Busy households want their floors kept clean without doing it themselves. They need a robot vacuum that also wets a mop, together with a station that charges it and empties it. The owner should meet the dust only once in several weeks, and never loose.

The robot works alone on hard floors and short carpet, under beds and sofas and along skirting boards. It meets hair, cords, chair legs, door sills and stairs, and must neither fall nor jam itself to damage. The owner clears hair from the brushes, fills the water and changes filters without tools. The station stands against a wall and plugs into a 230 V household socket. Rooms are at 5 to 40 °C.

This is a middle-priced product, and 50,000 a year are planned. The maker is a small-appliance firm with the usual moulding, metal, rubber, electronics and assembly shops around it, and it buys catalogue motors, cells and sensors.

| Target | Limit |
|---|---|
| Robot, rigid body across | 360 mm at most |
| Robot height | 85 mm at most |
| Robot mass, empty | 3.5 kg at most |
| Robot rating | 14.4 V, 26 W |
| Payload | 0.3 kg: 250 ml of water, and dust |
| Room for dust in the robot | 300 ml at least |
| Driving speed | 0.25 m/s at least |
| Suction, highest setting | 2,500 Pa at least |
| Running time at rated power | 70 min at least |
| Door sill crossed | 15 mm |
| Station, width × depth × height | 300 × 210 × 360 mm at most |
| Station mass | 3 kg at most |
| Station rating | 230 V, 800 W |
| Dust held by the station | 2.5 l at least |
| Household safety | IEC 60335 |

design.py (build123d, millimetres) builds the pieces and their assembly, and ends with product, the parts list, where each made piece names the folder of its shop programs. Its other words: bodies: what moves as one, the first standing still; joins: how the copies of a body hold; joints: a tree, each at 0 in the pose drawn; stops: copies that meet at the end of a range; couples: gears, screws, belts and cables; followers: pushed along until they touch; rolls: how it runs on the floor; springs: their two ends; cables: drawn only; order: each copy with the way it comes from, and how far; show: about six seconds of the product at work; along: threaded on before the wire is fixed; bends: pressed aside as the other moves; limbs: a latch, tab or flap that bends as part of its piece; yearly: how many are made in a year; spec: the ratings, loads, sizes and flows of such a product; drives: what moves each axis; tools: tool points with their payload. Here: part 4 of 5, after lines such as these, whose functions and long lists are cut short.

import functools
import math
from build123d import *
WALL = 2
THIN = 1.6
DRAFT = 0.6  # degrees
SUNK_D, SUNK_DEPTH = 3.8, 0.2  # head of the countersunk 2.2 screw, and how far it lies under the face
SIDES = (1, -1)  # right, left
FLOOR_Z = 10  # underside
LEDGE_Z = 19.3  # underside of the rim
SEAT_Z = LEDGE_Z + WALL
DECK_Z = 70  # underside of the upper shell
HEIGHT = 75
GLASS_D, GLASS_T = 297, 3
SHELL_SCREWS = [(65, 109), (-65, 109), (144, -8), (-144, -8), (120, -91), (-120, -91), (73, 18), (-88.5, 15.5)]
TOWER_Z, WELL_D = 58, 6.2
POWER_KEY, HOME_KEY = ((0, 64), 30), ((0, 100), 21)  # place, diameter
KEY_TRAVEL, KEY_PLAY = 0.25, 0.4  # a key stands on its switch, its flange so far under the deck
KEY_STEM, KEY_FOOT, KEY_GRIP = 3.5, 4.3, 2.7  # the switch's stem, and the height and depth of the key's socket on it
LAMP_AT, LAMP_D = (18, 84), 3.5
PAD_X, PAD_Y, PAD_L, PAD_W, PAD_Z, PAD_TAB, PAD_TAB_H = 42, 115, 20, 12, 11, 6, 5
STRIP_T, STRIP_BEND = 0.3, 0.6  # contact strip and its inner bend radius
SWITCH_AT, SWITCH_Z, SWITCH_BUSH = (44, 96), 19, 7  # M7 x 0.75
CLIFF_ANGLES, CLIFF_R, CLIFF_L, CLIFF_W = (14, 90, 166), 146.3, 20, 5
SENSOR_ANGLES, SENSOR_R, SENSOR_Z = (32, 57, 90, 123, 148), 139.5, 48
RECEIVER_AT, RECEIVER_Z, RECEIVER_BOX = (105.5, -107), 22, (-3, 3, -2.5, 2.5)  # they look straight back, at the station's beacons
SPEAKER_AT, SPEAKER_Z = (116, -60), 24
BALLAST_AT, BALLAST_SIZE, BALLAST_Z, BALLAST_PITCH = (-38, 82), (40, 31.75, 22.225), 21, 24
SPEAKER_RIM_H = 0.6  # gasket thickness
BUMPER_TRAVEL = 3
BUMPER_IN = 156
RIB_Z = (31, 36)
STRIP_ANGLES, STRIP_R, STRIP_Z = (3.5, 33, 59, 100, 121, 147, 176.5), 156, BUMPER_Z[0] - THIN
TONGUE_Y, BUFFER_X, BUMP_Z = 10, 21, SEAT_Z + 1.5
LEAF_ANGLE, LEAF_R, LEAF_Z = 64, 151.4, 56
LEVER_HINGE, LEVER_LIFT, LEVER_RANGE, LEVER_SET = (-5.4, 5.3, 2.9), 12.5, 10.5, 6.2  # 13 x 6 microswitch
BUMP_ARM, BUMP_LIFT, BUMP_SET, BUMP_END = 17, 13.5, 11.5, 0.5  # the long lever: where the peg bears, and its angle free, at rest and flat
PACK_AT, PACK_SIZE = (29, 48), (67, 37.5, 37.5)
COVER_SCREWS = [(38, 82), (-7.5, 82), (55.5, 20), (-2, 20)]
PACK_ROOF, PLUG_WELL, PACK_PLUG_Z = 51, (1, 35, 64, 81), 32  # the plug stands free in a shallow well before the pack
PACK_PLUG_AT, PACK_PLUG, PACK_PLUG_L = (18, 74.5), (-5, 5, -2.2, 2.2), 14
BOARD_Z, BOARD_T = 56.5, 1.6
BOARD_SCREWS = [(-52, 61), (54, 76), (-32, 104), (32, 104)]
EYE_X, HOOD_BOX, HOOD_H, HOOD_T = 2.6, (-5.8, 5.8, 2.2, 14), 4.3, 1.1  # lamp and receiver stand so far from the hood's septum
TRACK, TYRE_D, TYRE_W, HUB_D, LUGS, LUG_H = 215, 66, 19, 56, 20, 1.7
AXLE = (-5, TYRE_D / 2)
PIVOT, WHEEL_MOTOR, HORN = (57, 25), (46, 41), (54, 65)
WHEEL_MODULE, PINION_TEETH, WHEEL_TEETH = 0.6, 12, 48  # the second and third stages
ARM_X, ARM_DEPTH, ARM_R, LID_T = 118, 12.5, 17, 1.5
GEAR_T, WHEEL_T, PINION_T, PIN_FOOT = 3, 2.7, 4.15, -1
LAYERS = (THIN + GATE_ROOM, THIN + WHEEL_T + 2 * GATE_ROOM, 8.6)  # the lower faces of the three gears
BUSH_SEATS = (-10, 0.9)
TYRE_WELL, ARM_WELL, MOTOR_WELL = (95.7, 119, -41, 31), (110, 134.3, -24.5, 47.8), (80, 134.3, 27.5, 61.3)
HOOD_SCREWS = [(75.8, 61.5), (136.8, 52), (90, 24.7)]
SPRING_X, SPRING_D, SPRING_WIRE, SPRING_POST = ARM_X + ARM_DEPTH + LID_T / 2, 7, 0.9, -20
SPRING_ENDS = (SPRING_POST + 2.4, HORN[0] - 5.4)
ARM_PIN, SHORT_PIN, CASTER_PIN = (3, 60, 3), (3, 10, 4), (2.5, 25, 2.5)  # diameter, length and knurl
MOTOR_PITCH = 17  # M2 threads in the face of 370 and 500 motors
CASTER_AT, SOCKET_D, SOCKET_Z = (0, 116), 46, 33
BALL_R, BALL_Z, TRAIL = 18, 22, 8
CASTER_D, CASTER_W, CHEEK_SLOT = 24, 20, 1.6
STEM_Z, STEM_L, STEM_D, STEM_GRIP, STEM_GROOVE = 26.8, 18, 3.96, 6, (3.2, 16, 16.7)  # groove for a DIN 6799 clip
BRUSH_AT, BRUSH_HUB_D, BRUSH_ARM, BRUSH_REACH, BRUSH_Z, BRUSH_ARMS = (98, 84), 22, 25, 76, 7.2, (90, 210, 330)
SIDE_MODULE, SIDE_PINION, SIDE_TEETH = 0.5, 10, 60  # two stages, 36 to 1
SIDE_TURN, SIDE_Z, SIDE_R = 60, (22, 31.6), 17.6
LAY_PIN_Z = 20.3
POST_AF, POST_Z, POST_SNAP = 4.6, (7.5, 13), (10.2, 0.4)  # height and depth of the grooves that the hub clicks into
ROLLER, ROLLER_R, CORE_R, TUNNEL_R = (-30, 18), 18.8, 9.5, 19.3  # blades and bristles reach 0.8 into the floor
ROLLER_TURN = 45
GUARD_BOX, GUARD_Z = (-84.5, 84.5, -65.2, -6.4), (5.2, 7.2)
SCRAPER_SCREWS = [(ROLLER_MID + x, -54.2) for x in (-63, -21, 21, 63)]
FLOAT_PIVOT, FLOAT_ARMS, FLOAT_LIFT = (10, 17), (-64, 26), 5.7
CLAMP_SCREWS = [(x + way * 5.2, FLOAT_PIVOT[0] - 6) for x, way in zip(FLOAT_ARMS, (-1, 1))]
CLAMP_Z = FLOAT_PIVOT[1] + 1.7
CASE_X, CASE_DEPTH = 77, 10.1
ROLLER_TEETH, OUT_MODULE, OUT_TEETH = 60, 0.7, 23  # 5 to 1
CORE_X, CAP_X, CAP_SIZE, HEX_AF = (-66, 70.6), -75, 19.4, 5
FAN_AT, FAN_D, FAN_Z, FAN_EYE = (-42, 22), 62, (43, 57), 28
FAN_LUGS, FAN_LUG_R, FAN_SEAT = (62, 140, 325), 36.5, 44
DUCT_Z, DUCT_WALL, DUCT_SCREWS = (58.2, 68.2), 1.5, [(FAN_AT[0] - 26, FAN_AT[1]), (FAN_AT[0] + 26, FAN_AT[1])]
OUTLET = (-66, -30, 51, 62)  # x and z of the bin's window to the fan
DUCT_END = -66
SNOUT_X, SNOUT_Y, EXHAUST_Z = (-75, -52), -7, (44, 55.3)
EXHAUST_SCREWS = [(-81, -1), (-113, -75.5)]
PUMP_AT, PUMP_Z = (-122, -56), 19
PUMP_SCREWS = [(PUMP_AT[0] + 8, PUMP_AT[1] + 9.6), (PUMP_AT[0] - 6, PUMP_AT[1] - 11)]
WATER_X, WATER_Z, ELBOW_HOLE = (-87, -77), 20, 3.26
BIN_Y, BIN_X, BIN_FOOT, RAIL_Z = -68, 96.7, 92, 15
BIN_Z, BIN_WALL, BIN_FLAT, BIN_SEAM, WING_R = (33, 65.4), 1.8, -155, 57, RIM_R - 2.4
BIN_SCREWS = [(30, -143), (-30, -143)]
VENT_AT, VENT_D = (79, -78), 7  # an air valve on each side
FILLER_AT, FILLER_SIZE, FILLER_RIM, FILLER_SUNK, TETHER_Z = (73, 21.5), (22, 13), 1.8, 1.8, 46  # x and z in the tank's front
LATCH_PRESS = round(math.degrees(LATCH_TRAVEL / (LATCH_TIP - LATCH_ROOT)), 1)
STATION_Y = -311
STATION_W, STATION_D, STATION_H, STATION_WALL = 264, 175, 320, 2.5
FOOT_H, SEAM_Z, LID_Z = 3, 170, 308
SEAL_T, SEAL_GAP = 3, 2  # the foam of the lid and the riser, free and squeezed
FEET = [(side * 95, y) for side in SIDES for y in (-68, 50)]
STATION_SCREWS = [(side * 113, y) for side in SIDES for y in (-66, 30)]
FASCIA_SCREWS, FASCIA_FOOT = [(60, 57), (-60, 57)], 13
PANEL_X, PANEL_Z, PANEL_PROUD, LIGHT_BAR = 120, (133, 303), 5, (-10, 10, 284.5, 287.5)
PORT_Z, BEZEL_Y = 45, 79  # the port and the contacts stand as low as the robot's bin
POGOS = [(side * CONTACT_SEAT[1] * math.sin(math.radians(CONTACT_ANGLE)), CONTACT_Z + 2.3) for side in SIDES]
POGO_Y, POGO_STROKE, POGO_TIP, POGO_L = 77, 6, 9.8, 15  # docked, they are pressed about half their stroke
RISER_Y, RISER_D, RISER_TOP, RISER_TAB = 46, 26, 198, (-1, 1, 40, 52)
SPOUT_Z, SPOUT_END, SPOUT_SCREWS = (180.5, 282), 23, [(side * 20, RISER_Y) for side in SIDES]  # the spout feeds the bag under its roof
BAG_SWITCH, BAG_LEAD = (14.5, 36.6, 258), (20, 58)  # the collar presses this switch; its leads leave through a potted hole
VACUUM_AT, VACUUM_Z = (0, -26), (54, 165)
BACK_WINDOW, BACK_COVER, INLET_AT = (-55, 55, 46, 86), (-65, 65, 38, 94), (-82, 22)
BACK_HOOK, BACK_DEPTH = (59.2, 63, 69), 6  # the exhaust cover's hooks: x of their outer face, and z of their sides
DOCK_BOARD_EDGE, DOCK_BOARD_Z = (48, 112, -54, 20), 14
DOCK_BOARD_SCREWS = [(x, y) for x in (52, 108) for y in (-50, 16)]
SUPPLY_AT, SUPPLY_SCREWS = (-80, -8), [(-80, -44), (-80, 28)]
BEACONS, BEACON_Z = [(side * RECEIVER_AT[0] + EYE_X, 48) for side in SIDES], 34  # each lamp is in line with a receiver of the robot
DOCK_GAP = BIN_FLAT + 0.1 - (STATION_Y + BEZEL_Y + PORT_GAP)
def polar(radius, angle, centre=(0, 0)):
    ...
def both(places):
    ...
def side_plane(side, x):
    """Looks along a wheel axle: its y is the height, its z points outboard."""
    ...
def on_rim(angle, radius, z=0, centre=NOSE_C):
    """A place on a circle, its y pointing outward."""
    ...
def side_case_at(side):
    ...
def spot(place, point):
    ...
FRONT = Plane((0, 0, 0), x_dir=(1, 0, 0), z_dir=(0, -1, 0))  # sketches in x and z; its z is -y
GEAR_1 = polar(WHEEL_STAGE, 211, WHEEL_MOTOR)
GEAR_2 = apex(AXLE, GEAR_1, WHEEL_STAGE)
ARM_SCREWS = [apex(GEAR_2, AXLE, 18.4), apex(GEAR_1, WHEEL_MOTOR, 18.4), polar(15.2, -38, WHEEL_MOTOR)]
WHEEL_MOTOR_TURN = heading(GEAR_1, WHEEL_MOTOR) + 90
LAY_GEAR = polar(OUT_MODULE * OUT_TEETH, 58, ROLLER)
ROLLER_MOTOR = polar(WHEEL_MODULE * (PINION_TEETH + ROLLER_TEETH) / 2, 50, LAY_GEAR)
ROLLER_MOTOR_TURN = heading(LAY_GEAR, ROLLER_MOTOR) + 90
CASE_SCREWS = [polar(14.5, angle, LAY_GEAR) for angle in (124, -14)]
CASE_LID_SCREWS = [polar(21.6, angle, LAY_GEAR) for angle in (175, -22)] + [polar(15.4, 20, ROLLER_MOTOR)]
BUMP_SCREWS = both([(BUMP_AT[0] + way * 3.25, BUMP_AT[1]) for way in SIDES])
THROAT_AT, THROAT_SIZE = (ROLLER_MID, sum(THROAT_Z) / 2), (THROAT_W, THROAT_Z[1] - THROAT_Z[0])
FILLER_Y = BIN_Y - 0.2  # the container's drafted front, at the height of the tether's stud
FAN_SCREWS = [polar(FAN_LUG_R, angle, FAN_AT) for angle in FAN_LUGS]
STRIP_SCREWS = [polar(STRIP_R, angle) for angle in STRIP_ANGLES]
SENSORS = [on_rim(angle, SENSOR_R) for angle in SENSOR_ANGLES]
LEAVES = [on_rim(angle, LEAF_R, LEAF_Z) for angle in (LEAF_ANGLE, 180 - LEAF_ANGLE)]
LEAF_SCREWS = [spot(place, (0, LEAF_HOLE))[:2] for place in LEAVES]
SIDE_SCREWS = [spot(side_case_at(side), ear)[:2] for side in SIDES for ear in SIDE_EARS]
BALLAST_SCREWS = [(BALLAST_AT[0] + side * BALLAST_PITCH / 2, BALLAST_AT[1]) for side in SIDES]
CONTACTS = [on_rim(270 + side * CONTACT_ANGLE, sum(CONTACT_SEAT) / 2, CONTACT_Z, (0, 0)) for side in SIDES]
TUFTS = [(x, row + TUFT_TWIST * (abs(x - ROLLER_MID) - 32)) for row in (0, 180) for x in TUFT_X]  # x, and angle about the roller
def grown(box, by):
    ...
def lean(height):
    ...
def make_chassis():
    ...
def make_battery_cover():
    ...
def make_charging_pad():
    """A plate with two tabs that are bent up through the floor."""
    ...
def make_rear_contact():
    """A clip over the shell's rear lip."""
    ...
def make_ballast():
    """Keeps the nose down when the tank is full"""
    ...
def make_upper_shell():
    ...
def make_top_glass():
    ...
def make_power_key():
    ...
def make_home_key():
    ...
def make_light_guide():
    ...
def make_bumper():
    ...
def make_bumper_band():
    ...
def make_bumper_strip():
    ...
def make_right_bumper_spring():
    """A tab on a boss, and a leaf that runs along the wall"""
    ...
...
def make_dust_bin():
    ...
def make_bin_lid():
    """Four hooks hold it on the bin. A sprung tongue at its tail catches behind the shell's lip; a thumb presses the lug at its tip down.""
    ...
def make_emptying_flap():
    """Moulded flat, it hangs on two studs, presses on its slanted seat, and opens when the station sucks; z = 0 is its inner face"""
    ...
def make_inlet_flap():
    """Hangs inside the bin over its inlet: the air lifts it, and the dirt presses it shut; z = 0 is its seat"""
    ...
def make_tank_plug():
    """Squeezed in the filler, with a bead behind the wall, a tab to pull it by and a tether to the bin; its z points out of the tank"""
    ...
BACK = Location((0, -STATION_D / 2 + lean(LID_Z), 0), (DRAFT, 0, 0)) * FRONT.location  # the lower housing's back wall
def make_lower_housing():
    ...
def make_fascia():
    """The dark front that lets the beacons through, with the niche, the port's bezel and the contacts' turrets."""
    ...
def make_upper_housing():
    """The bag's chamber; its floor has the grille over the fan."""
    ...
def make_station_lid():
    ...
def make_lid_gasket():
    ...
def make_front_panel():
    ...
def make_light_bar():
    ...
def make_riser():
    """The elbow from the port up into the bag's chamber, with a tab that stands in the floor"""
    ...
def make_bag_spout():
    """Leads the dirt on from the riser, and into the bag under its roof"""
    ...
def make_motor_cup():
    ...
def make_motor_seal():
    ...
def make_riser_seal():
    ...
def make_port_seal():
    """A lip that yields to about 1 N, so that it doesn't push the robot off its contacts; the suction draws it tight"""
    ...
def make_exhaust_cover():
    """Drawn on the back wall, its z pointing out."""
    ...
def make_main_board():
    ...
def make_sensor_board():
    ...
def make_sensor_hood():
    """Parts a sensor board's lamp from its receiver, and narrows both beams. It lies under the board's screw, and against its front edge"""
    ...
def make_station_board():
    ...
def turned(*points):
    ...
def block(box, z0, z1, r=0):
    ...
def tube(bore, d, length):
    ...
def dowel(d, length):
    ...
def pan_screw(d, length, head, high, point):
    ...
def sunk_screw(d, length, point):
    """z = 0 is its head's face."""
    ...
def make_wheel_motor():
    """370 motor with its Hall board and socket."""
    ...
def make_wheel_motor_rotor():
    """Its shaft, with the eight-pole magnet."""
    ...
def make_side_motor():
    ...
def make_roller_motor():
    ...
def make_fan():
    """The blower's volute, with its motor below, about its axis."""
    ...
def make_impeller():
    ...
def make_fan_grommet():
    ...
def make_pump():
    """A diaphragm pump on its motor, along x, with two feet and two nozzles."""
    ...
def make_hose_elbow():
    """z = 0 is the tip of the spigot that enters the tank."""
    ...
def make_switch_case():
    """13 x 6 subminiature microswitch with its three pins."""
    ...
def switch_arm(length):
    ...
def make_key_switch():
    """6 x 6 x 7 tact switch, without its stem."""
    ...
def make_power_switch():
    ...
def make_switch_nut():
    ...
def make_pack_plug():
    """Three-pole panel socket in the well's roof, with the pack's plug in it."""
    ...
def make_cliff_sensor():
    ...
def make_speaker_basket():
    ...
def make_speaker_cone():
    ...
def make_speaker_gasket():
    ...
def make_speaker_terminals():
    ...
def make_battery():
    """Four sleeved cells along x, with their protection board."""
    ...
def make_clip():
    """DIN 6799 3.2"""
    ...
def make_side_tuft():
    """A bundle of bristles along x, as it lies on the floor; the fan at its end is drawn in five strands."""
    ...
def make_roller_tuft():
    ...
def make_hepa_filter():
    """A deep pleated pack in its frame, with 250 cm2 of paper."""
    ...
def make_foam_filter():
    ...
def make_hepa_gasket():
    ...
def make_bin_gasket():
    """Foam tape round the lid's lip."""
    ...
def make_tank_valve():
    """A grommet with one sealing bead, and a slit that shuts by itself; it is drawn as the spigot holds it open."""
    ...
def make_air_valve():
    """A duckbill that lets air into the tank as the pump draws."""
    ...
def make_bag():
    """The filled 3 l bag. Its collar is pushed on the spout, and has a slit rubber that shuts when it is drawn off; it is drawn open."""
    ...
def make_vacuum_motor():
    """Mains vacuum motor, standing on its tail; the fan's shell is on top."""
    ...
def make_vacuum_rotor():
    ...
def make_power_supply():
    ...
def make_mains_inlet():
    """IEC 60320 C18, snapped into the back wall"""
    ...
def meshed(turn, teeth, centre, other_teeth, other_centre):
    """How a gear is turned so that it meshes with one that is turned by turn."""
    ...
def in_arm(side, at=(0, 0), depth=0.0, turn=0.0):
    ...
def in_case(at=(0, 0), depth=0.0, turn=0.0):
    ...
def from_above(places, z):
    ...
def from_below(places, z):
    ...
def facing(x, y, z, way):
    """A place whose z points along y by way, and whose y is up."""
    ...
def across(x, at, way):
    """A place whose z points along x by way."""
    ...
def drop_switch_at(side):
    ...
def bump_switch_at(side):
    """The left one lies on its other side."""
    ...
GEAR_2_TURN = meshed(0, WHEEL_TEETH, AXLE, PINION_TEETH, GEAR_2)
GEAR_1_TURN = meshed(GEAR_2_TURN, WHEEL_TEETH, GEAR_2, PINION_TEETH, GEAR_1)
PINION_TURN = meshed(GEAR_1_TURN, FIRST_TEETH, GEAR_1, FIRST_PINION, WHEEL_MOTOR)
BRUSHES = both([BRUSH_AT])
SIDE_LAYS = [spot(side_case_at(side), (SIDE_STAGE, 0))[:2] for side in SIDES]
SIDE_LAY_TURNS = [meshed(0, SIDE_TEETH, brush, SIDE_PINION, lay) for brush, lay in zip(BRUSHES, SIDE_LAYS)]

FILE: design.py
SIDE_PINION_TURNS = [meshed(turn, SIDE_TEETH, lay, SIDE_PINION, brush) for turn, brush, lay in zip(SIDE_LAY_TURNS, BRUSHES, SIDE_LAYS)]
SIDE_MOTORS = [side_case_at(side) * Location((0, 0, SIDE_Z[1] + THIN), (180, 0, 90)) for side in SIDES]
LAY_TURN = meshed(0, OUT_TEETH, ROLLER, OUT_TEETH, LAY_GEAR)
ROLLER_PINION_TURN = meshed(LAY_TURN, ROLLER_TEETH, LAY_GEAR, PINION_TEETH, ROLLER_MOTOR)
ROLLER_PLACE, CASTER_PLACE, STATION = Pos(0, *ROLLER), Pos(*CASTER_AT), Pos(0, STATION_Y)
SPEAKER_PLACE = Location((*SPEAKER_AT, SPEAKER_Z + SPEAKER_RIM_H + 0.5), -90)
CASTER_AXLE = (CASTER_AT[1] - TRAIL, CASTER_D / 2)
KEY_Z = BOARD_Z + BOARD_T
FLAP = Location((0, BIN_FLAT + 0.4, 0)) * FRONT.location
INLET_FLAP = Location((0, BIN_Y - BIN_WALL - lean(BIN_Z[1]), 0), (-DRAFT, 0, 0)) * FRONT.location
BRUSH_PLACE = ROLLER_PLACE * Rot(ROLLER_TURN, 0, 0)
BAG_SWITCH_PLACE = STATION * Plane(BAG_SWITCH, x_dir=(0, 0, 1), z_dir=(1, 0, 0)).location
EYES = [Pos(0, 0, SENSOR_Z) * place for place in SENSORS] + [STATION * place for place in from_above(BEACONS, BEACON_Z)]  # the sensor boards
LIGHT_Y = STATION_D / 2 + PANEL_PROUD - WALL - lean(LID_Z - LIGHT_BAR[2]) - 0.2

if __name__ == "__main__":
    big_screw, small_screw, long_screw = pan_screw(2.9, 9.5, 5.5, 2.4, 2.3), pan_screw(2.2, 6.5, 4.2, 1.8, 1.8), pan_screw(2.9, 13, 5.5, 2.4, 2.3)
    ballast_screw, m2_screw, m25_screw = pan_screw(2.9, 30, 5.5, 2.4, 2.3), pan_screw(2, 4, 4, 1.6, 0.4), pan_screw(2.5, 5, 5, 2.1, 0.5)
    tiny_screw, duct_screw, flush_screw = pan_screw(1.8, 9.5, 3.4, 1.5, 1.4), pan_screw(2.2, 8, 4.2, 1.8, 1.8), sunk_screw(2.2, 6.5, 1.8)
    charging_pad, rear_contact, cliff_sensor, sensor_board = make_charging_pad(), make_rear_contact(), make_cliff_sensor(), make_sensor_board()
    switch_case, switch_lever, key_switch, key_stem = make_switch_case(), switch_arm(10.8), make_key_switch(), dowel(KEY_STEM, 5.5)
    bump_case, bump_lever, sensor_hood, air_valve = make_switch_case(), switch_arm(BUMP_ARM + 2.5), make_sensor_hood(), make_air_valve()
    wheel_motor, wheel_rotor, wheel_pinion, axle_gear = make_wheel_motor(), make_wheel_motor_rotor(), make_wheel_pinion(), make_axle_gear()
    first_gear, wheel_gear = make_first_gear(), make_wheel_gear()
    axle, axle_bush, wheel_hub, tyre, spring = make_axle(), tube(4, 8, 4), make_wheel_hub(), make_tyre(), make_suspension_spring()
    arm_pin, gear_pin, lay_pin, roller_pin = make_arm_pin(), dowel(2, 14), dowel(2, 12), make_roller_pin()
    side_case, side_lid, side_motor, side_rotor = make_side_gear_case(), make_side_gear_lid(), make_side_motor(), dowel(2, 24)
    side_pinion, side_lay_gear, brush_gear, brush_hub, side_tuft = make_side_pinion(), make_side_lay_gear(), make_brush_gear(), make_brush_hub(), make_side_tuft()
    felt, roller_tuft, pivot_clamp, grommet, riser_seal = tube(7.2, 11, 1), make_roller_tuft(), make_pivot_clamp(), make_fan_grommet(), make_riser_seal()
    elbow, valve, receiver = make_hose_elbow(), make_tank_valve(), block(RECEIVER_BOX, 0, 7, 1)
    foot = turned((0, -FOOT_H), (4.2, -FOOT_H), (5, 0), (0, 0))
    pogo = turned((0, -POGO_L), (1, -POGO_L), (1, 4 - POGO_L), (2.97, 4 - POGO_L), (2.97, 0), (3.8, 0), (3.8, 1), (1.53, 1), (1.53, -4 - POGO_STROKE), (0, -4 - POGO_STROKE))
    plunger = turned((0, -4), (1.5, -4), (1.5, POGO_TIP - 1.3), (1.1, POGO_TIP - 0.4), (0.4, POGO_TIP), (0, POGO_TIP))
    assembly = Compound(children=[
        Location() * make_chassis(),  # Chassis-1
        Location() * make_upper_shell(),  # Upper shell-1
        Pos(0, 0, HEIGHT - GLASS_T) * make_top_glass(),  # Top glass-1
        Pos(*POWER_KEY[0], KEY_Z + KEY_FOOT) * make_power_key(),  # Power key-1
        Pos(*HOME_KEY[0], KEY_Z + KEY_FOOT) * make_home_key(),  # Home key-1
        Pos(*LAMP_AT, DECK_Z - 2) * make_light_guide(),  # Light guide-1
        *[place * rear_contact for place in CONTACTS],  # Rear contact
        *[place * big_screw for place in from_below(SHELL_SCREWS, TOWER_Z - WALL)],  # Shell screw
        Location() * make_bumper(),  # Bumper-1
        Location() * make_bumper_band(),  # Bumper band-1
        Location() * make_bumper_strip(),  # Bumper strip-1
        *[place * flush_screw for place in from_below(STRIP_SCREWS, STRIP_Z + SUNK_DEPTH)],  # Strip screw
        LEAVES[0] * make_right_bumper_spring(),  # Right bumper spring-1
        LEAVES[1] * make_left_bumper_spring(),  # Left bumper spring-1
        *[place * small_screw for place in from_above(LEAF_SCREWS, LEAF_Z + STRIP_T)],  # Spring screw
        *[bump_switch_at(side) * bump_case for side in SIDES],  # Bump switch
        *[bump_switch_at(side) * Location(LEVER_HINGE, BUMP_SET) * bump_lever for side in SIDES],  # Bump switch lever
        *[place * switch_case for place in (*map(drop_switch_at, SIDES), BAG_SWITCH_PLACE)],  # Microswitch
        *[place * Location(LEVER_HINGE, LEVER_SET) * switch_lever for place in (*map(drop_switch_at, SIDES), BAG_SWITCH_PLACE)],  # Switch lever
        *[place * tiny_screw for place in from_above(BUMP_SCREWS, BUMP_Z + 5.8) + [BAG_SWITCH_PLACE * Pos(way * 3.25, 0, 5.8) for way in SIDES]],  # Switch screw
        *[place * charging_pad for place in from_above(both([(PAD_X, PAD_Y)]), PAD_Z)],  # Charging pad
        *[on_rim(angle, CLIFF_R, SEAT_Z) * cliff_sensor for angle in CLIFF_ANGLES],  # Cliff sensor
        *[place * sensor_board for place in EYES],  # Sensor board
        *[place * Pos(0, 0, BOARD_T) * sensor_hood for place in EYES],  # Sensor hood
        *[place * Pos(0, 0, BOARD_T + HOOD_T) * duct_screw for place in EYES],  # Sensor screw
        *[place * receiver for place in from_above(both([RECEIVER_AT]), RECEIVER_Z)],  # Dock receiver
        Pos(*SWITCH_AT, SWITCH_Z) * make_power_switch(),  # Power switch-1
        Pos(*SWITCH_AT, SWITCH_Z - WALL) * make_switch_nut(),  # Switch nut-1
        SPEAKER_PLACE * make_speaker_basket(),  # Speaker basket-1
        SPEAKER_PLACE * make_speaker_cone(),  # Speaker cone-1
        SPEAKER_PLACE * make_speaker_gasket(),  # Speaker gasket-1
        SPEAKER_PLACE * make_speaker_terminals(),  # Speaker terminals-1
        Pos(*BALLAST_AT, BALLAST_Z) * make_ballast(),  # Ballast-1
        *[place * ballast_screw for place in from_above(BALLAST_SCREWS, BALLAST_Z + BALLAST_SIZE[2])],  # Ballast screw
        Pos(0, 0, BOARD_Z) * make_main_board(),  # Main board-1
        *[place * big_screw for place in from_above(BOARD_SCREWS, KEY_Z)],  # Board screw
        *[place * key_switch for place in from_above([POWER_KEY[0], HOME_KEY[0]], KEY_Z)],  # Key switch
        *[place * key_stem for place in from_above([POWER_KEY[0], HOME_KEY[0]], KEY_Z + 1.5)],  # Key switch stem
        Pos(*PACK_AT, FLOOR_Z + THIN) * make_battery(),  # Battery-1
        Pos(*PACK_AT, FLOOR_Z + THIN + PACK_SIZE[2]) * block((-25, 25, -5, 8), 0, 2.6),  # Battery pad-1
        Pos(*PACK_PLUG_AT, PACK_PLUG_Z) * make_pack_plug(),  # Battery plug-1
        Location() * make_battery_cover(),  # Battery cover-1
        *[place * small_screw for place in from_below(COVER_SCREWS, FLOOR_Z + 0.6)],  # Cover screw
        # drive wheels
        Location() * make_right_wheel_housing(),  # Right wheel housing-1
        Location() * make_left_wheel_housing(),  # Left wheel housing-1
        side_plane(1, ARM_X).location * make_right_wheel_arm(),  # Right wheel arm-1
        side_plane(-1, ARM_X).location * make_left_wheel_arm(),  # Left wheel arm-1
        side_plane(1, ARM_X).location * make_right_arm_cover(),  # Right arm cover-1
        side_plane(-1, ARM_X).location * make_left_arm_cover(),  # Left arm cover-1
        *[in_arm(side, at, ARM_DEPTH + LID_T) * small_screw for side in SIDES for at in ARM_SCREWS],  # Arm screw
        *[across(side * (MOTOR_WELL[1] + THIN + 0.7), PIVOT, -side) * arm_pin for side in SIDES],  # Arm pin
        *[in_arm(side, WHEEL_MOTOR, 0, WHEEL_MOTOR_TURN) * wheel_motor for side in SIDES],  # Wheel motor
        *[in_arm(side, WHEEL_MOTOR) * wheel_rotor for side in SIDES],  # Wheel motor rotor
        *[in_arm(side, polar(s * MOTOR_PITCH / 2, WHEEL_MOTOR_TURN, WHEEL_MOTOR), THIN) * m2_screw for side in SIDES for s in SIDES],  # Wheel motor screw
        *[in_arm(side, WHEEL_MOTOR, THIN + 0.1, PINION_TURN) * wheel_pinion for side in SIDES],  # Wheel pinion
        *[in_arm(side, GEAR_1, LAYERS[0], GEAR_1_TURN) * first_gear for side in SIDES],  # First gear
        *[in_arm(side, GEAR_2, LAYERS[1], GEAR_2_TURN) * wheel_gear for side in SIDES],  # Wheel gear

        *[in_arm(side, at, PIN_FOOT) * gear_pin for side in SIDES for at in (GEAR_1, GEAR_2)],  # Gear pin
        *[in_arm(side, AXLE, LAYERS[2]) * axle_gear for side in SIDES],  # Axle gear
        *[in_arm(side, AXLE) * axle for side in SIDES],  # Axle
        *[in_arm(side, AXLE, seat) * axle_bush for side in SIDES for seat in BUSH_SEATS],  # Axle bush
        *[in_arm(side, AXLE, TRACK / 2 - ARM_X) * wheel_hub for side in SIDES],  # Wheel hub
        *[in_arm(side, AXLE, TRACK / 2 - ARM_X) * tyre for side in SIDES],  # Tyre
        *[facing(side * SPRING_X, SPRING_ENDS[0], HORN[1], 1) * spring for side in SIDES],  # Suspension spring
        *[place * big_screw for place in from_below(both(HOOD_SCREWS), LEDGE_Z)],  # Wheel module screw
        # caster
        CASTER_PLACE * make_caster_fork(),  # Caster fork-1
        CASTER_PLACE * Pos(0, 0, STEM_Z) * make_caster_stem(),  # Caster stem-1
        CASTER_PLACE * Pos(0, 0, SOCKET_Z) * tube(4, 8, 8),  # Caster bush-1
        CASTER_PLACE * Pos(0, 0, STEM_Z + STEM_GROOVE[1] + 0.05) * make_clip(),  # Caster clip-1
        side_plane(1, 0).location * Pos(*CASTER_AXLE) * make_caster_roller(),  # Caster roller-1
        across(CASTER_PIN[1] / 2, CASTER_AXLE, -1) * make_caster_axle(),  # Caster axle-1
        # side brushes
        *[side_case_at(side) * side_case for side in SIDES],  # Side gear case
        *[side_case_at(side) * side_lid for side in SIDES],  # Side gear lid
        *[place * big_screw for place in from_above(SIDE_SCREWS, SIDE_Z[1] + THIN)],  # Side drive screw
        *[place * side_motor for place in SIDE_MOTORS],  # Side motor
        *[place * Pos(0, 0, -19) * side_rotor for place in SIDE_MOTORS],  # Side motor rotor
        *[place * Pos(s * MOTOR_PITCH / 2, 0, THIN) * m2_screw for place in SIDE_MOTORS for s in SIDES],  # Side motor screw
        *[Location((*at, SIDE_Z[1] - 3.6), turn) * side_pinion for at, turn in zip(BRUSHES, SIDE_PINION_TURNS)],  # Side pinion
        *[Location((*at, SIDE_Z[0] + WALL), turn) * side_lay_gear for at, turn in zip(SIDE_LAYS, SIDE_LAY_TURNS)],  # Side lay gear
        *[place * lay_pin for place in from_above(SIDE_LAYS, LAY_PIN_Z) + [in_case(LAY_GEAR)]],  # Lay pin
        *[place * brush_gear for place in from_above(BRUSHES, 0)],  # Brush gear
        *[place * felt for place in from_above(BRUSHES, POST_Z[1] + 0.1)],  # Felt washer
        *[place * brush_hub for place in from_above(BRUSHES, 0)],  # Brush hub
        *[Location((*at, 0), angle) * side_tuft for at in BRUSHES for angle in BRUSH_ARMS],  # Side tuft
        # roller
        Location() * make_roller_housing(),  # Roller housing-1
        *[across(x - 2 * way, FLOAT_PIVOT, way) * roller_pin for x, way in zip(FLOAT_ARMS, (-1, 1))],  # Roller pin
        *[place * pivot_clamp for place in from_above(CLAMP_SCREWS, CLAMP_Z)],  # Pivot clamp
        *[place * small_screw for place in from_above(CLAMP_SCREWS, CLAMP_Z + THIN)],  # Clamp screw
        facing(THROAT_AT[0], 0, THROAT_AT[1], -1) * make_throat_seal(),  # Throat seal-1
        FRONT.location * make_throat_frame(),  # Throat frame-1
        in_case() * make_roller_gear_case(),  # Roller gear case-1
        *[in_case(at, 1.8) * small_screw for at in CASE_SCREWS],  # Case screw
        in_case() * make_roller_gear_lid(),  # Roller gear lid-1
        *[in_case(at, CASE_DEPTH + LID_T) * small_screw for at in CASE_LID_SCREWS],  # Case lid screw
        in_case(ROLLER_MOTOR, 0, ROLLER_MOTOR_TURN) * make_roller_motor(),  # Roller motor-1
        in_case(ROLLER_MOTOR, -37.2) * dowel(2.3, 47),  # Roller motor rotor-1
        *[in_case(polar(s * 8, ROLLER_MOTOR_TURN, ROLLER_MOTOR), 1.8) * m25_screw for s in SIDES],  # Roller motor screw
        in_case(ROLLER_MOTOR, 4.8, ROLLER_PINION_TURN) * make_roller_pinion(),  # Roller pinion-1
        in_case(LAY_GEAR, 2.2, LAY_TURN) * make_roller_lay_gear(),  # Roller lay gear-1
        in_case(ROLLER) * make_roller_drive_gear(),  # Roller drive gear-1
        in_case(ROLLER, -4) * tube(6, 10, 6),  # Roller bush-1
        BRUSH_PLACE * make_roller_core(),  # Roller core-1
        BRUSH_PLACE * make_roller_blade(),  # Roller blade-1
        *[BRUSH_PLACE * tuft_plane(*tuft).location * roller_tuft for tuft in TUFTS],  # Roller tuft
        in_case(ROLLER, CORE_X[1] - CASE_X) * make_roller_drive_plug(),  # Roller drive plug-1
        across(CORE_X[0] + SHORT_PIN[2], ROLLER, -1) * roller_pin,  # Roller pin-3
        in_case(ROLLER, CORE_X[0] - 3.5 - CASE_X) * tube(3, 4.3, 3),  # Idle bearing inner ring-1
        in_case(ROLLER, CORE_X[0] - 3.5 - CASE_X) * tube(4.36, 7, 3),  # Idle bearing outer ring-1
        in_case(ROLLER, CAP_X - CASE_X) * make_roller_cap(),  # Roller cap-1
        Location() * make_roller_guard(),  # Roller guard-1
        Location() * make_scraper(),  # Scraper-1
        Location() * make_scraper_strip(),  # Scraper strip-1
        *[place * flush_screw for place in from_below(SCRAPER_SCREWS, GUARD_Z[0] - 0.8 - THIN + SUNK_DEPTH)],  # Scraper screw
        # air and water
        Pos(*FAN_AT) * make_fan(),  # Fan-1
        Pos(*FAN_AT) * make_impeller(),  # Fan impeller-1
        *[place * grommet for place in from_above(FAN_SCREWS, FAN_SEAT)],  # Fan grommet
        *[place * long_screw for place in from_above(FAN_SCREWS, FAN_SEAT + 4.5)],  # Fan screw
        Pos(*FAN_AT, FAN_Z[1]) * make_fan_seal(),  # Fan seal-1
        Location() * make_suction_duct(),  # Suction duct-1
        Location() * make_suction_duct_lid(),  # Suction duct lid-1
        facing(sum(OUTLET[:2]) / 2, DUCT_END + 0.1, sum(OUTLET[2:]) / 2, -1) * make_suction_seal(),  # Suction seal-1
        Location() * make_exhaust_duct(),  # Exhaust duct-1
        Location() * make_exhaust_duct_lid(),  # Exhaust duct lid-1
        facing(sum(SNOUT_X) / 2, SNOUT_Y, sum(FAN_Z) / 2 + 0.4, -1) * make_exhaust_seal(),  # Exhaust seal-1
        *[place * duct_screw for place in from_above(DUCT_SCREWS, DUCT_Z[0] + DUCT_WALL) + from_above(EXHAUST_SCREWS, EXHAUST_Z[1])],  # Duct screw
        Location() * make_pump(),  # Pump-1
        *[place * small_screw for place in from_above(PUMP_SCREWS, PUMP_Z + WALL)],  # Pump screw
        *[facing(x, BIN_Y - 5.25, WATER_Z, 1) * Rot(0, 0, turn) * elbow for x, turn in zip(WATER_X, (0, 45))],  # Hose elbow
        # container
        Location() * make_water_tank(),  # Water tank-1
        Location() * make_water_channel(),  # Water channel-1
        *[facing(x, BIN_Y - 0.3, WATER_Z, -1) * valve for x in WATER_X],  # Tank valve
        facing(FILLER_AT[0], FILLER_Y, FILLER_AT[1], 1) * make_tank_plug(),  # Tank plug-1
        *[place * air_valve for place in from_above(both([VENT_AT]), FLOOR_Z + 0.5)],  # Air valve
        Location() * make_dust_bin(),  # Dust bin-1
        *[place * small_screw for place in from_below(BIN_SCREWS, BIN_Z[0] - 9.6)],  # Bin screw
        Location() * make_hepa_filter(),  # HEPA filter-1
        Location() * make_hepa_gasket(),  # HEPA gasket-1
        Location() * make_foam_filter(),  # Foam filter-1
        FLAP * make_emptying_flap(),  # Emptying flap-1
        INLET_FLAP * make_inlet_flap(),  # Inlet flap-1
        Location() * make_bin_lid(),  # Bin lid-1
        Location() * make_bin_gasket(),  # Bin gasket-1
        # station
        STATION * make_lower_housing(),  # Lower housing-1
        *[STATION * place * foot for place in from_above(FEET, FOOT_H)],  # Foot
        STATION * make_fascia(),  # Fascia-1
        *[STATION * place * big_screw for place in from_above(FASCIA_SCREWS, FASCIA_FOOT + WALL)],  # Fascia screw
        STATION * facing(0, BEZEL_Y, PORT_Z, 1) * make_port_seal(),  # Port seal-1
        *[STATION * facing(x, POGO_Y, z, 1) * pogo for x, z in POGOS],  # Station contact
        *[STATION * facing(x, POGO_Y, z, 1) * plunger for x, z in POGOS],  # Station contact plunger
        STATION * make_riser(),  # Riser-1
        *[STATION * Pos(0, RISER_Y, z - SEAL_GAP) * riser_seal for z in (SEAM_Z, SPOUT_Z[0])],  # Riser seal
        STATION * Pos(*VACUUM_AT, VACUUM_Z[0] - 4) * make_motor_cup(),  # Motor cup-1
        STATION * Pos(*VACUUM_AT, VACUUM_Z[0]) * make_vacuum_motor(),  # Vacuum motor-1
        STATION * Pos(*VACUUM_AT, VACUUM_Z[0]) * make_vacuum_rotor(),  # Vacuum motor rotor-1
        STATION * Pos(*VACUUM_AT, VACUUM_Z[1]) * make_motor_seal(),  # Motor seal-1
        STATION * Pos(0, 0, DOCK_BOARD_Z) * make_station_board(),  # Station board-1
        STATION * make_power_supply(),  # Power supply-1
        *[STATION * place * big_screw for place in from_above(DOCK_BOARD_SCREWS, DOCK_BOARD_Z + BOARD_T) + from_above(SUPPLY_SCREWS, DOCK_BOARD_Z + WALL)],  # Station board screw
        STATION * BACK * Pos(*INLET_AT) * make_mains_inlet(),  # Mains inlet-1
        STATION * BACK * make_exhaust_cover(),  # Exhaust cover-1
        STATION * BACK * block(grown(BACK_WINDOW, -1.3), 0, BACK_DEPTH, 6.6),  # Exhaust filter-1
        STATION * make_upper_housing(),  # Upper housing-1
        *[STATION * place * big_screw for place in from_above(STATION_SCREWS, SEAM_Z + STATION_WALL)],  # Housing screw
        STATION * Pos(*VACUUM_AT, SEAM_Z + STATION_WALL) * turned((0, 0), (34.6, 0), (34.6, 6), (0, 6)),  # Motor filter-1
        STATION * make_bag_spout(),  # Bag spout-1
        *[STATION * place * big_screw for place in from_above(SPOUT_SCREWS, SPOUT_Z[0] + WALL)],  # Spout screw
        STATION * make_bag(),  # Bag-1
        STATION * Pos(0, 0, LID_Z - SEAL_GAP) * make_lid_gasket(),  # Lid gasket-1
        STATION * make_station_lid(),  # Station lid-1
        STATION * make_front_panel(),  # Front panel-1
        STATION * facing(0, LIGHT_Y, 0, 1) * make_light_bar(),  # Light bar-1
        STATION * facing(0, STATION_D / 2 - lean(LID_Z - LIGHT_BAR[2]), 0, 1) * block(grown(LIGHT_BAR, 0.5), 0, 1.4),  # Station lamp-1
    ])


# ---- The product
def copies(name, count, first=1):
    return [f"{name}-{k}" for k in range(first, first + count)]


def made(material, finish, *names, **more):
    return {name: {"folder": name.lower().replace(" ", "_"), "material": material, "finish": finish, **more} for name in names}


def bought(what, material, finish, **grams):
    return {name.replace("_", " "): {"bought": what, "material": material, "finish": finish, "grams": g} for name, g in grams.items()}


def standard(what, *names):
    return {name: {"bought": what} for name in names}


def tapped(d, pitch, apart):
    return [{"male": False, "d": d, "pitch": pitch, "from": [s * apart / 2, 0, 0], "to": [s * apart / 2, 0, -4]} for s in SIDES]


def hinge(name, on, at, axis, **more):
    return {"name": name, "type": "hinge", "on": on, "moves": name, "at": list(at), "axis": axis, **more}


def geared(follows, drive, teeth, follower_teeth, between):
    return {"follows": follows, "drive": drive, "ratio": -teeth / follower_teeth, "between": between}


def put(names, way, travel=40):
    return {"put": [names] if isinstance(names, str) else names, "from": list(way), "travel": travel}


def group(name, first, *steps):
    return {"group": name, "steps": [{"put": [first] if isinstance(first, str) else first}, *steps]}


UP, DOWN, RIGHT, LEFT, AHEAD, BEHIND = [0, 0, 1], [0, 0, -1], [1, 0, 0], [-1, 0, 0], [0, 1, 0], [0, -1, 0]
BLACK, SMOKE, GREY, WHITE, DARK = "#1b1b1c plastic", "#3a3c3f plastic", "#a9abad plastic", "#eceae2 plastic", "#09090b plastic"
SPEAKER, SPEAKER_PARTS = "small loudspeaker 28 x 5, 8 ohm, 0.5 W", [f"Speaker {part}-1" for part in ("basket", "cone", "gasket", "terminals")]
HANDS = [(1, "right", 1), (-1, "left", 2)]  # side, its name, and the number that its copies bear

pieces = {
    **made("PC-ABS", BLACK, "Chassis", "Upper shell", "Bumper", "Bumper strip", "Battery cover", "Right wheel housing", "Left wheel housing", "Right wheel arm", "Left wheel arm",
           "Right arm cover", "Left arm cover", "Roller housing", "Roller guard", "Station lid", "Front panel"),
    **made("ABS", BLACK, "Wheel hub", "Side gear lid", "Roller gear case", "Roller gear lid", "Roller core", "Roller drive plug", "Roller cap", "Scraper strip", "Pivot clamp",
           "Throat frame", "Sensor hood"),
    **made("PC-ABS V0", BLACK, "Lower housing", "Upper housing", "Exhaust cover"),
    **made("ABS", GREY, "Suction duct", "Suction duct lid", "Exhaust duct", "Exhaust duct lid", "Riser", "Bag spout"),
    **made("ABS", SMOKE, "Water tank", "Water channel", "Dust bin", "Bin lid"),
    **made("PC", DARK, "Power key", "Home key", "Bumper band", "Fascia"),
    **made("PC", "clear", "Light guide", "Light bar"),
    **made("acetal (POM)", WHITE, "First gear", "Wheel gear", "Side lay gear", "Roller lay gear"),
    **made("PA6", WHITE, "Wheel pinion", "Axle gear", "Side pinion", "Brush gear", "Roller pinion", "Roller drive gear"),
    **made("acetal (POM)", BLACK, "Caster fork", "Side gear case"),
    **made("PA6", "#2c2c2d plastic", "Caster roller"),
    **made("TPU", "#28282a rubber", "Tyre", "Brush hub", "Roller blade"),
    **made("silicone", "#4a4b4d rubber", "Scraper", "Emptying flap", "Inlet flap", "Tank plug", "Throat seal"),
    **made("rubber EPDM", "black rubber", "Motor cup", "Port seal"),
    **made("foam", "black rubber", "Suction seal", "Exhaust seal", "Fan seal", "Motor seal", "Riser seal", "Lid gasket"),
    **made("phosphor bronze", "nickel", "Charging pad", "Rear contact"),
    **made("stainless spring steel 301", "stainless steel", "Right bumper spring", "Left bumper spring", flexible=True),
    **made("spring steel", "blackened steel", "Suspension spring"),
    **made("cold-heading steel C10C", "blackened steel", "Axle"),
    **made("stainless steel 304", "stainless steel", "Caster stem", "Caster axle", "Arm pin", "Roller pin"),
    **made("mild steel S235", "zinc steel", "Ballast"),
    **made("FR4", "green plastic", "Main board", "Sensor board", "Station board"),
    **standard("TAPPING 2.9x9.5", "Shell screw", "Board screw", "Wheel module screw", "Side drive screw", "Fascia screw", "Station board screw", "Housing screw", "Spout screw"),
    **standard("TAPPING 2.2x6.5", "Spring screw", "Cover screw", "Arm screw", "Clamp screw", "Case screw", "Case lid screw", "Pump screw", "Bin screw"),
    **standard("TAPPING 2.2x8", "Duct screw", "Sensor screw"),
    **bought("countersunk tapping screw ISO 7050 ST2.2 x 6.5", "steel", "zinc steel", Strip_screw=0.15, Scraper_screw=0.15),
    **standard("TAPPING 1.8x9.5", "Switch screw"),
    **standard("TAPPING 2.9x13", "Fan screw"),
    **standard("TAPPING 2.9x30", "Ballast screw"),
    **standard("ISO7045 M2x4", "Wheel motor screw", "Side motor screw"),  # the motors' screws have a locking patch
    **standard("ISO7045 M2.5x5", "Roller motor screw"),
    **standard("ISO2338 2x14", "Gear pin"),
    **standard("ISO2338 2x12", "Lay pin"),
    **standard("DIN6799 3.2", "Caster clip"),
    **standard("BEARING 683", "Idle bearing inner ring", "Idle bearing outer ring"),
    **standard("FOOT 10x3", "Foot"),
    **bought("sintered bronze bush 4 x 8 x 4", "sintered bronze", "bronze", Axle_bush=1),
    **bought("sintered bronze bush 4 x 8 x 8", "sintered bronze", "bronze", Caster_bush=2),
    **bought("sintered bronze bush 6 x 10 x 6", "sintered bronze", "bronze", Roller_bush=2),
    **bought("toughened glass disc 297 x 3, printed black on the back", "glass", "#141415 paint", Top_glass=510),
    **bought("brushed DC motor 370, 14.4 V 3 W, 5500 rpm, knurled shaft, with Hall encoder", "steel", "zinc steel", Wheel_motor=52, Wheel_motor_rotor=5),
    **bought("brushed DC motor 500, 14.4 V 1.5 W, 5600 rpm, knurled shaft", "steel", "zinc steel", Side_motor=45, Side_motor_rotor=0.6),
    **bought("brushed DC motor 385, 14.4 V 8 W, 6500 rpm, knurled shaft", "steel", "zinc steel", Roller_motor=75, Roller_motor_rotor=1.5),
    **bought("brushless motor with blower 62 mm, 14.4 V 20 W, 3000 Pa, with driver and speed output", "PBT-GF30", BLACK, Fan=95, Fan_impeller=12),
    **bought("vacuum motor with fan, 230 V 750 W, with thermal cut-out", "steel", "zinc steel", Vacuum_motor=880, Vacuum_motor_rotor=100),
    **bought("miniature diaphragm pump 5 V 0.5 W", "PP", WHITE, Pump=16),
    **bought("lithium-ion battery pack 4S1P 18650, 14.4 V 2600 mAh, with protection board and thermistor", "PVC", "#2f62b0 plastic", Battery=198),
    **bought("subminiature microswitch with lever, 13 x 6, 3 A", "pbt", BLACK, Microswitch=0.5),
    **bought("subminiature microswitch with lever, 13 x 6, 3 A", "stainless steel 301", "stainless steel", Switch_lever=0.1),
    **bought("subminiature microswitch with long lever, 13 x 6, 0.3 N", "pbt", BLACK, Bump_switch=0.5),
    **bought("subminiature microswitch with long lever, 13 x 6, 0.3 N", "stainless steel 301", "stainless steel", Bump_switch_lever=0.15),
    **bought("tact switch 6 x 6 x 7", "PA6", BLACK, Key_switch=0.25, Key_switch_stem=0.05),
    **bought("latching push switch, 30 V 5 A, with M7 bush", "PA6", BLACK, Power_switch=3),
    **bought("slotted ring nut M7 x 0.75", "brass", "blackened steel", Switch_nut=0.5),
    **bought("three-pole panel socket and plug, snap-in, 5 A", "PA6", WHITE, Battery_plug=0.8),
    **bought("snap-in infrared reflex cliff sensor module 3.3 V", "PC", DARK, Cliff_sensor=2),
    **bought("infrared receiver module 38 kHz 3.3 V", "PC", DARK, Dock_receiver=0.5),
    **bought(SPEAKER, "zinc steel", "zinc steel", Speaker_basket=5.2),
    **bought(SPEAKER, "paper or polyester film", "black", Speaker_cone=0.16),
    **bought(SPEAKER, "grey board", "grey", Speaker_gasket=0.08),
    **bought(SPEAKER, "epoxy board with solder pads", "green", Speaker_terminals=0.03),
    **bought("encapsulated power supply 230 V to 19 V, limited to 0.6 A, fused, class II", "PBT-GF30 V0", BLACK, Power_supply=75),
    **bought("two-pole mains inlet IEC C18, 250 V 10 A, snap-in, 2.5 mm panel", "PA6-GF30 V0", BLACK, Mains_inlet=8),
    **bought("spring-loaded charging contact 2 A, 6 mm stroke, 0.5 N at half stroke", "brass", "nickel", Station_contact=1.6, Station_contact_plunger=0.6),
    **bought("LED strip module, white, 5 V 20 mA", "FR4", WHITE, Station_lamp=0.5),
    **bought("hose elbow 3 mm", "ABS", WHITE, Hose_elbow=0.2),
    **bought("self-closing slit valve for a 6 mm hole", "silicone", "#4a4b4d rubber", Tank_valve=0.2),
    **bought("duckbill valve for a 7 mm hole", "silicone", "#4a4b4d rubber", Air_valve=0.2),
    **bought("self-adhesive foam tape 3 x 2", "foam", "black rubber", Bin_gasket=0.3),
    **bought("rubber grommet for a 5.5 mm hole", "rubber EPDM", "black rubber", Fan_grommet=0.2),  # a steel sleeve in it takes the screw's force
    **bought("felt washer 7 x 11 x 1", "felt", "grey felt", Felt_washer=0.02),
    **bought("self-adhesive foam pad 50 x 13", "foam", "black rubber", Battery_pad=0.2),
    **bought("bundle of nylon bristles, 57 long", "PA6", "#59605a plastic", Side_tuft=0.5),
    **bought("bundle of nylon bristles, 11 long", "PA6", "#303030 plastic", Roller_tuft=0.06),
    **bought("pleated HEPA filter 63 x 28 x 22 with foam gasket", "paper", WHITE, HEPA_filter=11),
    **bought("pleated HEPA filter 63 x 28 x 22 with foam gasket", "foam", "black rubber", HEPA_gasket=0.7),
    **bought("open-cell filter foam 65 x 30 x 4", "foam", "black rubber", Foam_filter=0.3),
    **bought("open-cell filter foam 107 x 37 x 6", "foam", "black rubber", Exhaust_filter=1),
    **bought("open-cell filter foam disc 69 x 6", "foam", "black rubber", Motor_filter=0.8),
    **bought("nonwoven dust bag 3 l with self-closing collar", "fabric", WHITE, Bag=28),
}
for name, threads in (("Wheel motor", tapped(2, 0.4, MOTOR_PITCH)), ("Side motor", tapped(2, 0.4, MOTOR_PITCH)), ("Roller motor", tapped(2.5, 0.45, 16))):
    pieces[name]["threads"] = threads
for name, male, start, end in (("Power switch", True, 0, -5), ("Switch nut", False, 0, -2.2)):
    pieces[name]["threads"] = [{"male": male, "d": SWITCH_BUSH, "pitch": 0.75, "from": [0, 0, start], "to": [0, 0, end]}]
for name in ("Strip screw", "Scraper screw"):
    pieces[name]["threads"] = [{"male": True, "d": 2.2, "pitch": -0.8, "from": [0, 0, -1.1], "to": [0, 0, -6.5]}]
for name in ("Side tuft", "Roller tuft", "Caster clip", "Speaker cone"):
    pieces[name]["flexible"] = True

roller_brush = ["Roller core-1", "Roller drive plug-1", "Roller pin-3", "Idle bearing inner ring-1", "Roller blade-1", *copies("Roller tuft", len(TUFTS))]
bodies = {
    "chassis": ["Chassis-1"],
    "bumper": ["Bumper-1", "Bumper band-1", "Bumper strip-1", *copies("Strip screw", len(STRIP_SCREWS))],
    "power key": ["Power key-1", "Key switch stem-1"],
    "home key": ["Home key-1", "Key switch stem-2"],
    "caster swivel": ["Caster fork-1", "Caster stem-1", "Caster clip-1", "Caster axle-1"],
    "caster roller": ["Caster roller-1"],
    "roller float": ["Roller housing-1", *copies("Roller pin", 2), "Roller gear case-1", *copies("Case screw", 2), "Roller gear lid-1", *copies("Case lid screw", 3),
                     "Roller motor-1", *copies("Roller motor screw", 2), "Roller bush-1", "Lay pin-3", "Idle bearing outer ring-1", "Roller cap-1", "Roller guard-1", "Scraper-1",
                     "Scraper strip-1", *copies("Scraper screw", 4)],
    "roller": [*roller_brush, "Roller drive gear-1"],
    "roller lay gear": ["Roller lay gear-1"],
    "roller rotor": ["Roller motor rotor-1", "Roller pinion-1"],
    "fan": ["Fan impeller-1"],
    "container": ["Water tank-1", "Water channel-1", *copies("Tank valve", 2), "Tank plug-1", *copies("Air valve", 2), "Dust bin-1", *copies("Bin screw", 2), "HEPA filter-1", "HEPA gasket-1",
                  "Foam filter-1", "Emptying flap-1", "Inlet flap-1", "Bin lid-1", "Bin gasket-1"],
    "station": ["Lower housing-1", *copies("Foot", 4), "Fascia-1", *copies("Fascia screw", 2), "Port seal-1", *copies("Station contact", 2), "Riser-1", "Motor cup-1", "Vacuum motor-1",
                "Motor seal-1", "Station board-1", "Power supply-1", *copies("Station board screw", 6), *copies("Sensor board", 2, 6), *copies("Sensor screw", 2, 6), "Mains inlet-1",
                "Exhaust cover-1", "Exhaust filter-1", "Upper housing-1", *copies("Housing screw", 4), "Motor filter-1", "Bag-1", "Lid gasket-1", "Front panel-1", "Light bar-1", "Station lamp-1",
                *copies("Riser seal", 2), *copies("Sensor hood", 2, 6), "Bag spout-1", *copies("Spout screw", 2), "Microswitch-3", *copies("Switch screw", 2, 5)],
    "bag switch": ["Switch lever-3"],
    **{f"{hand} contact": [f"Station contact plunger-{n}"] for _, hand, n in HANDS},
    "station fan": ["Vacuum motor rotor-1"],
    "station lid": ["Station lid-1"],
}

joints = [
    {"name": "bumper", "type": "slide", "on": "chassis", "moves": "bumper", "at": [0, BUMPER_IN, RIB_Z[0]], "axis": BEHIND, "range": [0, BUMPER_TRAVEL]},
    *[{"name": name, "type": "slide", "on": "chassis", "moves": name, "at": [*at, DECK_Z], "axis": DOWN, "range": [0, KEY_TRAVEL], "holds_by": [f"Key switch-{n}", f"Key switch stem-{n}"]}
      for n, name, at in ((1, "power key", POWER_KEY[0]), (2, "home key", HOME_KEY[0]))],
    hinge("caster swivel", "chassis", (*CASTER_AT, SOCKET_Z), UP),
    hinge("caster roller", "caster swivel", (0, *CASTER_AXLE), RIGHT),
    hinge("roller float", "chassis", (0, *FLOAT_PIVOT), LEFT, range=[0, FLOAT_LIFT], holds_by="load"),  # the floor lifts it, and it falls back
    hinge("roller", "roller float", (0, *ROLLER), LEFT),
    hinge("roller lay gear", "roller float", (CASE_X, *LAY_GEAR), LEFT),
    hinge("roller rotor", "roller float", (CASE_X, *ROLLER_MOTOR), LEFT),
    hinge("fan", "chassis", (*FAN_AT, FAN_Z[0]), DOWN),
    {"name": "container", "type": "slide", "on": "chassis", "moves": "container", "at": [0, BIN_Y, RAIL_Z], "axis": BEHIND, "range": [0, 60], "comes_out": True,
     "after": {"bin latch": LATCH_PRESS}},
    {"name": "dock", "type": "slide", "on": "chassis", "moves": "station", "at": [0, STATION_Y + BEZEL_Y, PORT_Z], "axis": BEHIND, "range": [-DOCK_GAP, 300], "comes_out": True, "lifts_off": True},
    *[{"name": f"{hand} contact", "type": "slide", "on": "station", "moves": f"{hand} contact", "at": [x, STATION_Y + BEZEL_Y, z], "axis": BEHIND, "range": [0, POGO_STROKE]}
      for (x, z), (_, hand, _) in zip(POGOS, HANDS)],
    # The fitted bag holds its switch's lever 6 degrees down, 1.2 at its tip
    hinge("bag switch", "station", spot(BAG_SWITCH_PLACE, LEVER_HINGE), LEFT, range=[LEVER_SET - LEVER_LIFT, LEVER_SET - LEVER_LIFT + LEVER_RANGE]),
    hinge("station fan", "station", (VACUUM_AT[0], STATION_Y + VACUUM_AT[1], VACUUM_Z[1]), DOWN),
    {"name": "station lid", "type": "slide", "on": "station", "moves": "station lid", "at": [0, STATION_Y, LID_Z], "axis": UP, "range": [0, 60], "loose": True},
]
couples = [geared("roller lay gear", "roller", OUT_TEETH, OUT_TEETH, ["Roller lay gear-1", "Roller drive gear-1"]),
           geared("roller rotor", "roller lay gear", ROLLER_TEETH, PINION_TEETH, ["Roller pinion-1", "Roller lay gear-1"])]
drives = [{"joint": "roller", "by": ["Roller motor-1", "Roller motor rotor-1"], "rated": 0.045, "peak": 0.08, "speed": 7800},
          {"joint": "fan", "by": ["Fan-1", "Fan impeller-1"], "rated": 0.008, "peak": 0.015, "speed": 102000},
          {"joint": "station fan", "by": ["Vacuum motor-1", "Vacuum motor rotor-1"], "rated": 0.15, "peak": 0.38, "speed": 180000}]
joins = [[a, b, how] for how, pairs in {
    "glue": [("Top glass-1", "Upper shell-1"),  # on a bed of thin foam tape
             *[(tuft, "Roller core-1") for tuft in copies("Roller tuft", len(TUFTS))],  # each is stapled into its hole
             ("Bumper band-1", "Bumper-1"), ("Speaker basket-1", "Chassis-1"), ("Battery pad-1", "Battery-1"), ("Bin gasket-1", "Bin lid-1"),
             ("Suction seal-1", "Suction duct-1"), ("Exhaust seal-1", "Fan-1"), ("Fan seal-1", "Fan-1"), ("Port seal-1", "Fascia-1"), ("Riser-1", "Fascia-1"),
             ("Motor seal-1", "Vacuum motor-1"), ("Lid gasket-1", "Upper housing-1"), ("Front panel-1", "Upper housing-1"), ("Station lamp-1", "Upper housing-1"),
             *[(foot, "Lower housing-1") for foot in copies("Foot", 4)], *[(part, "Fascia-1") for part in copies("Station contact", 2)],
             *[(part, "Chassis-1") for name in ("Dock receiver", "Charging pad", "Hose elbow") for part in copies(name, 2)],
             *[(part, "Upper shell-1") for part in ("Light guide-1", *copies("Rear contact", 2))]],
    "weld": [("Suction duct lid-1", "Suction duct-1"), ("Exhaust duct lid-1", "Exhaust duct-1"), ("Water channel-1", "Water tank-1"), ("Dust bin-1", "Water tank-1"),
             ("Roller drive plug-1", "Roller core-1")],  # ultrasonic; the tank has its energy directors, those of the dry seams are left off
    "overmould": [("Roller blade-1", "Roller core-1")],
    "solder": [(switch, "Main board-1") for switch in copies("Key switch", 2)],
    "snap": [("Roller guard-1", "Roller housing-1"), ("Mains inlet-1", "Lower housing-1"), ("Exhaust cover-1", "Lower housing-1"),
             ("Throat seal-1", "Throat frame-1"),  # its cuff is stretched over the bead of the roller housing's spigot
             *[(part, "Dust bin-1") for part in ("Emptying flap-1", "Inlet flap-1", "Bin lid-1")],
             *[(part, "Chassis-1") for part in ("Battery plug-1", *copies("Cliff sensor", 3))],
             *[(part, "Water tank-1") for part in ("Tank plug-1", *copies("Air valve", 2), *copies("Tank valve", 2))]],
    "press": [("Caster stem-1", "Caster fork-1"), ("Caster axle-1", "Caster fork-1"), ("Caster bush-1", "Chassis-1"), ("Roller pinion-1", "Roller motor rotor-1"),
              ("Roller bush-1", "Roller gear case-1"), ("Lay pin-3", "Roller gear case-1"), ("Roller pin-3", "Roller core-1"),
              *[(pin, "Roller housing-1") for pin in copies("Roller pin", 2)], ("Idle bearing inner ring-1", "Roller pin-3"), ("Idle bearing outer ring-1", "Roller cap-1"),
              ("Power key-1", "Key switch stem-1"), ("Home key-1", "Key switch stem-2"),
              ("Light bar-1", "Front panel-1"), ("Bag-1", "Bag spout-1"), ("Exhaust filter-1", "Exhaust cover-1"), ("Motor filter-1", "Upper housing-1")],
}.items() for a, b in pairs]
stops = [{"joint": joint, "at": at, "between": [a, b]} for joint, at, a, b in (
    ("bumper", 0, "Bumper strip-1", "Chassis-1"), ("bumper", BUMPER_TRAVEL, "Bumper-1", "Chassis-1"), ("dock", -DOCK_GAP, "Fascia-1", "Dust bin-1"),
    ("roller float", 0, "Roller housing-1", "Chassis-1"), ("roller float", FLOAT_LIFT, "Roller housing-1", "Upper shell-1"), ("bin latch", LATCH_PRESS, "bin latch", "Dust bin-1"))]
followers, springs, modules = [{"joint": "bag switch", "between": ["Switch lever-3", "Bag-1"], "toward": -1}], [], []
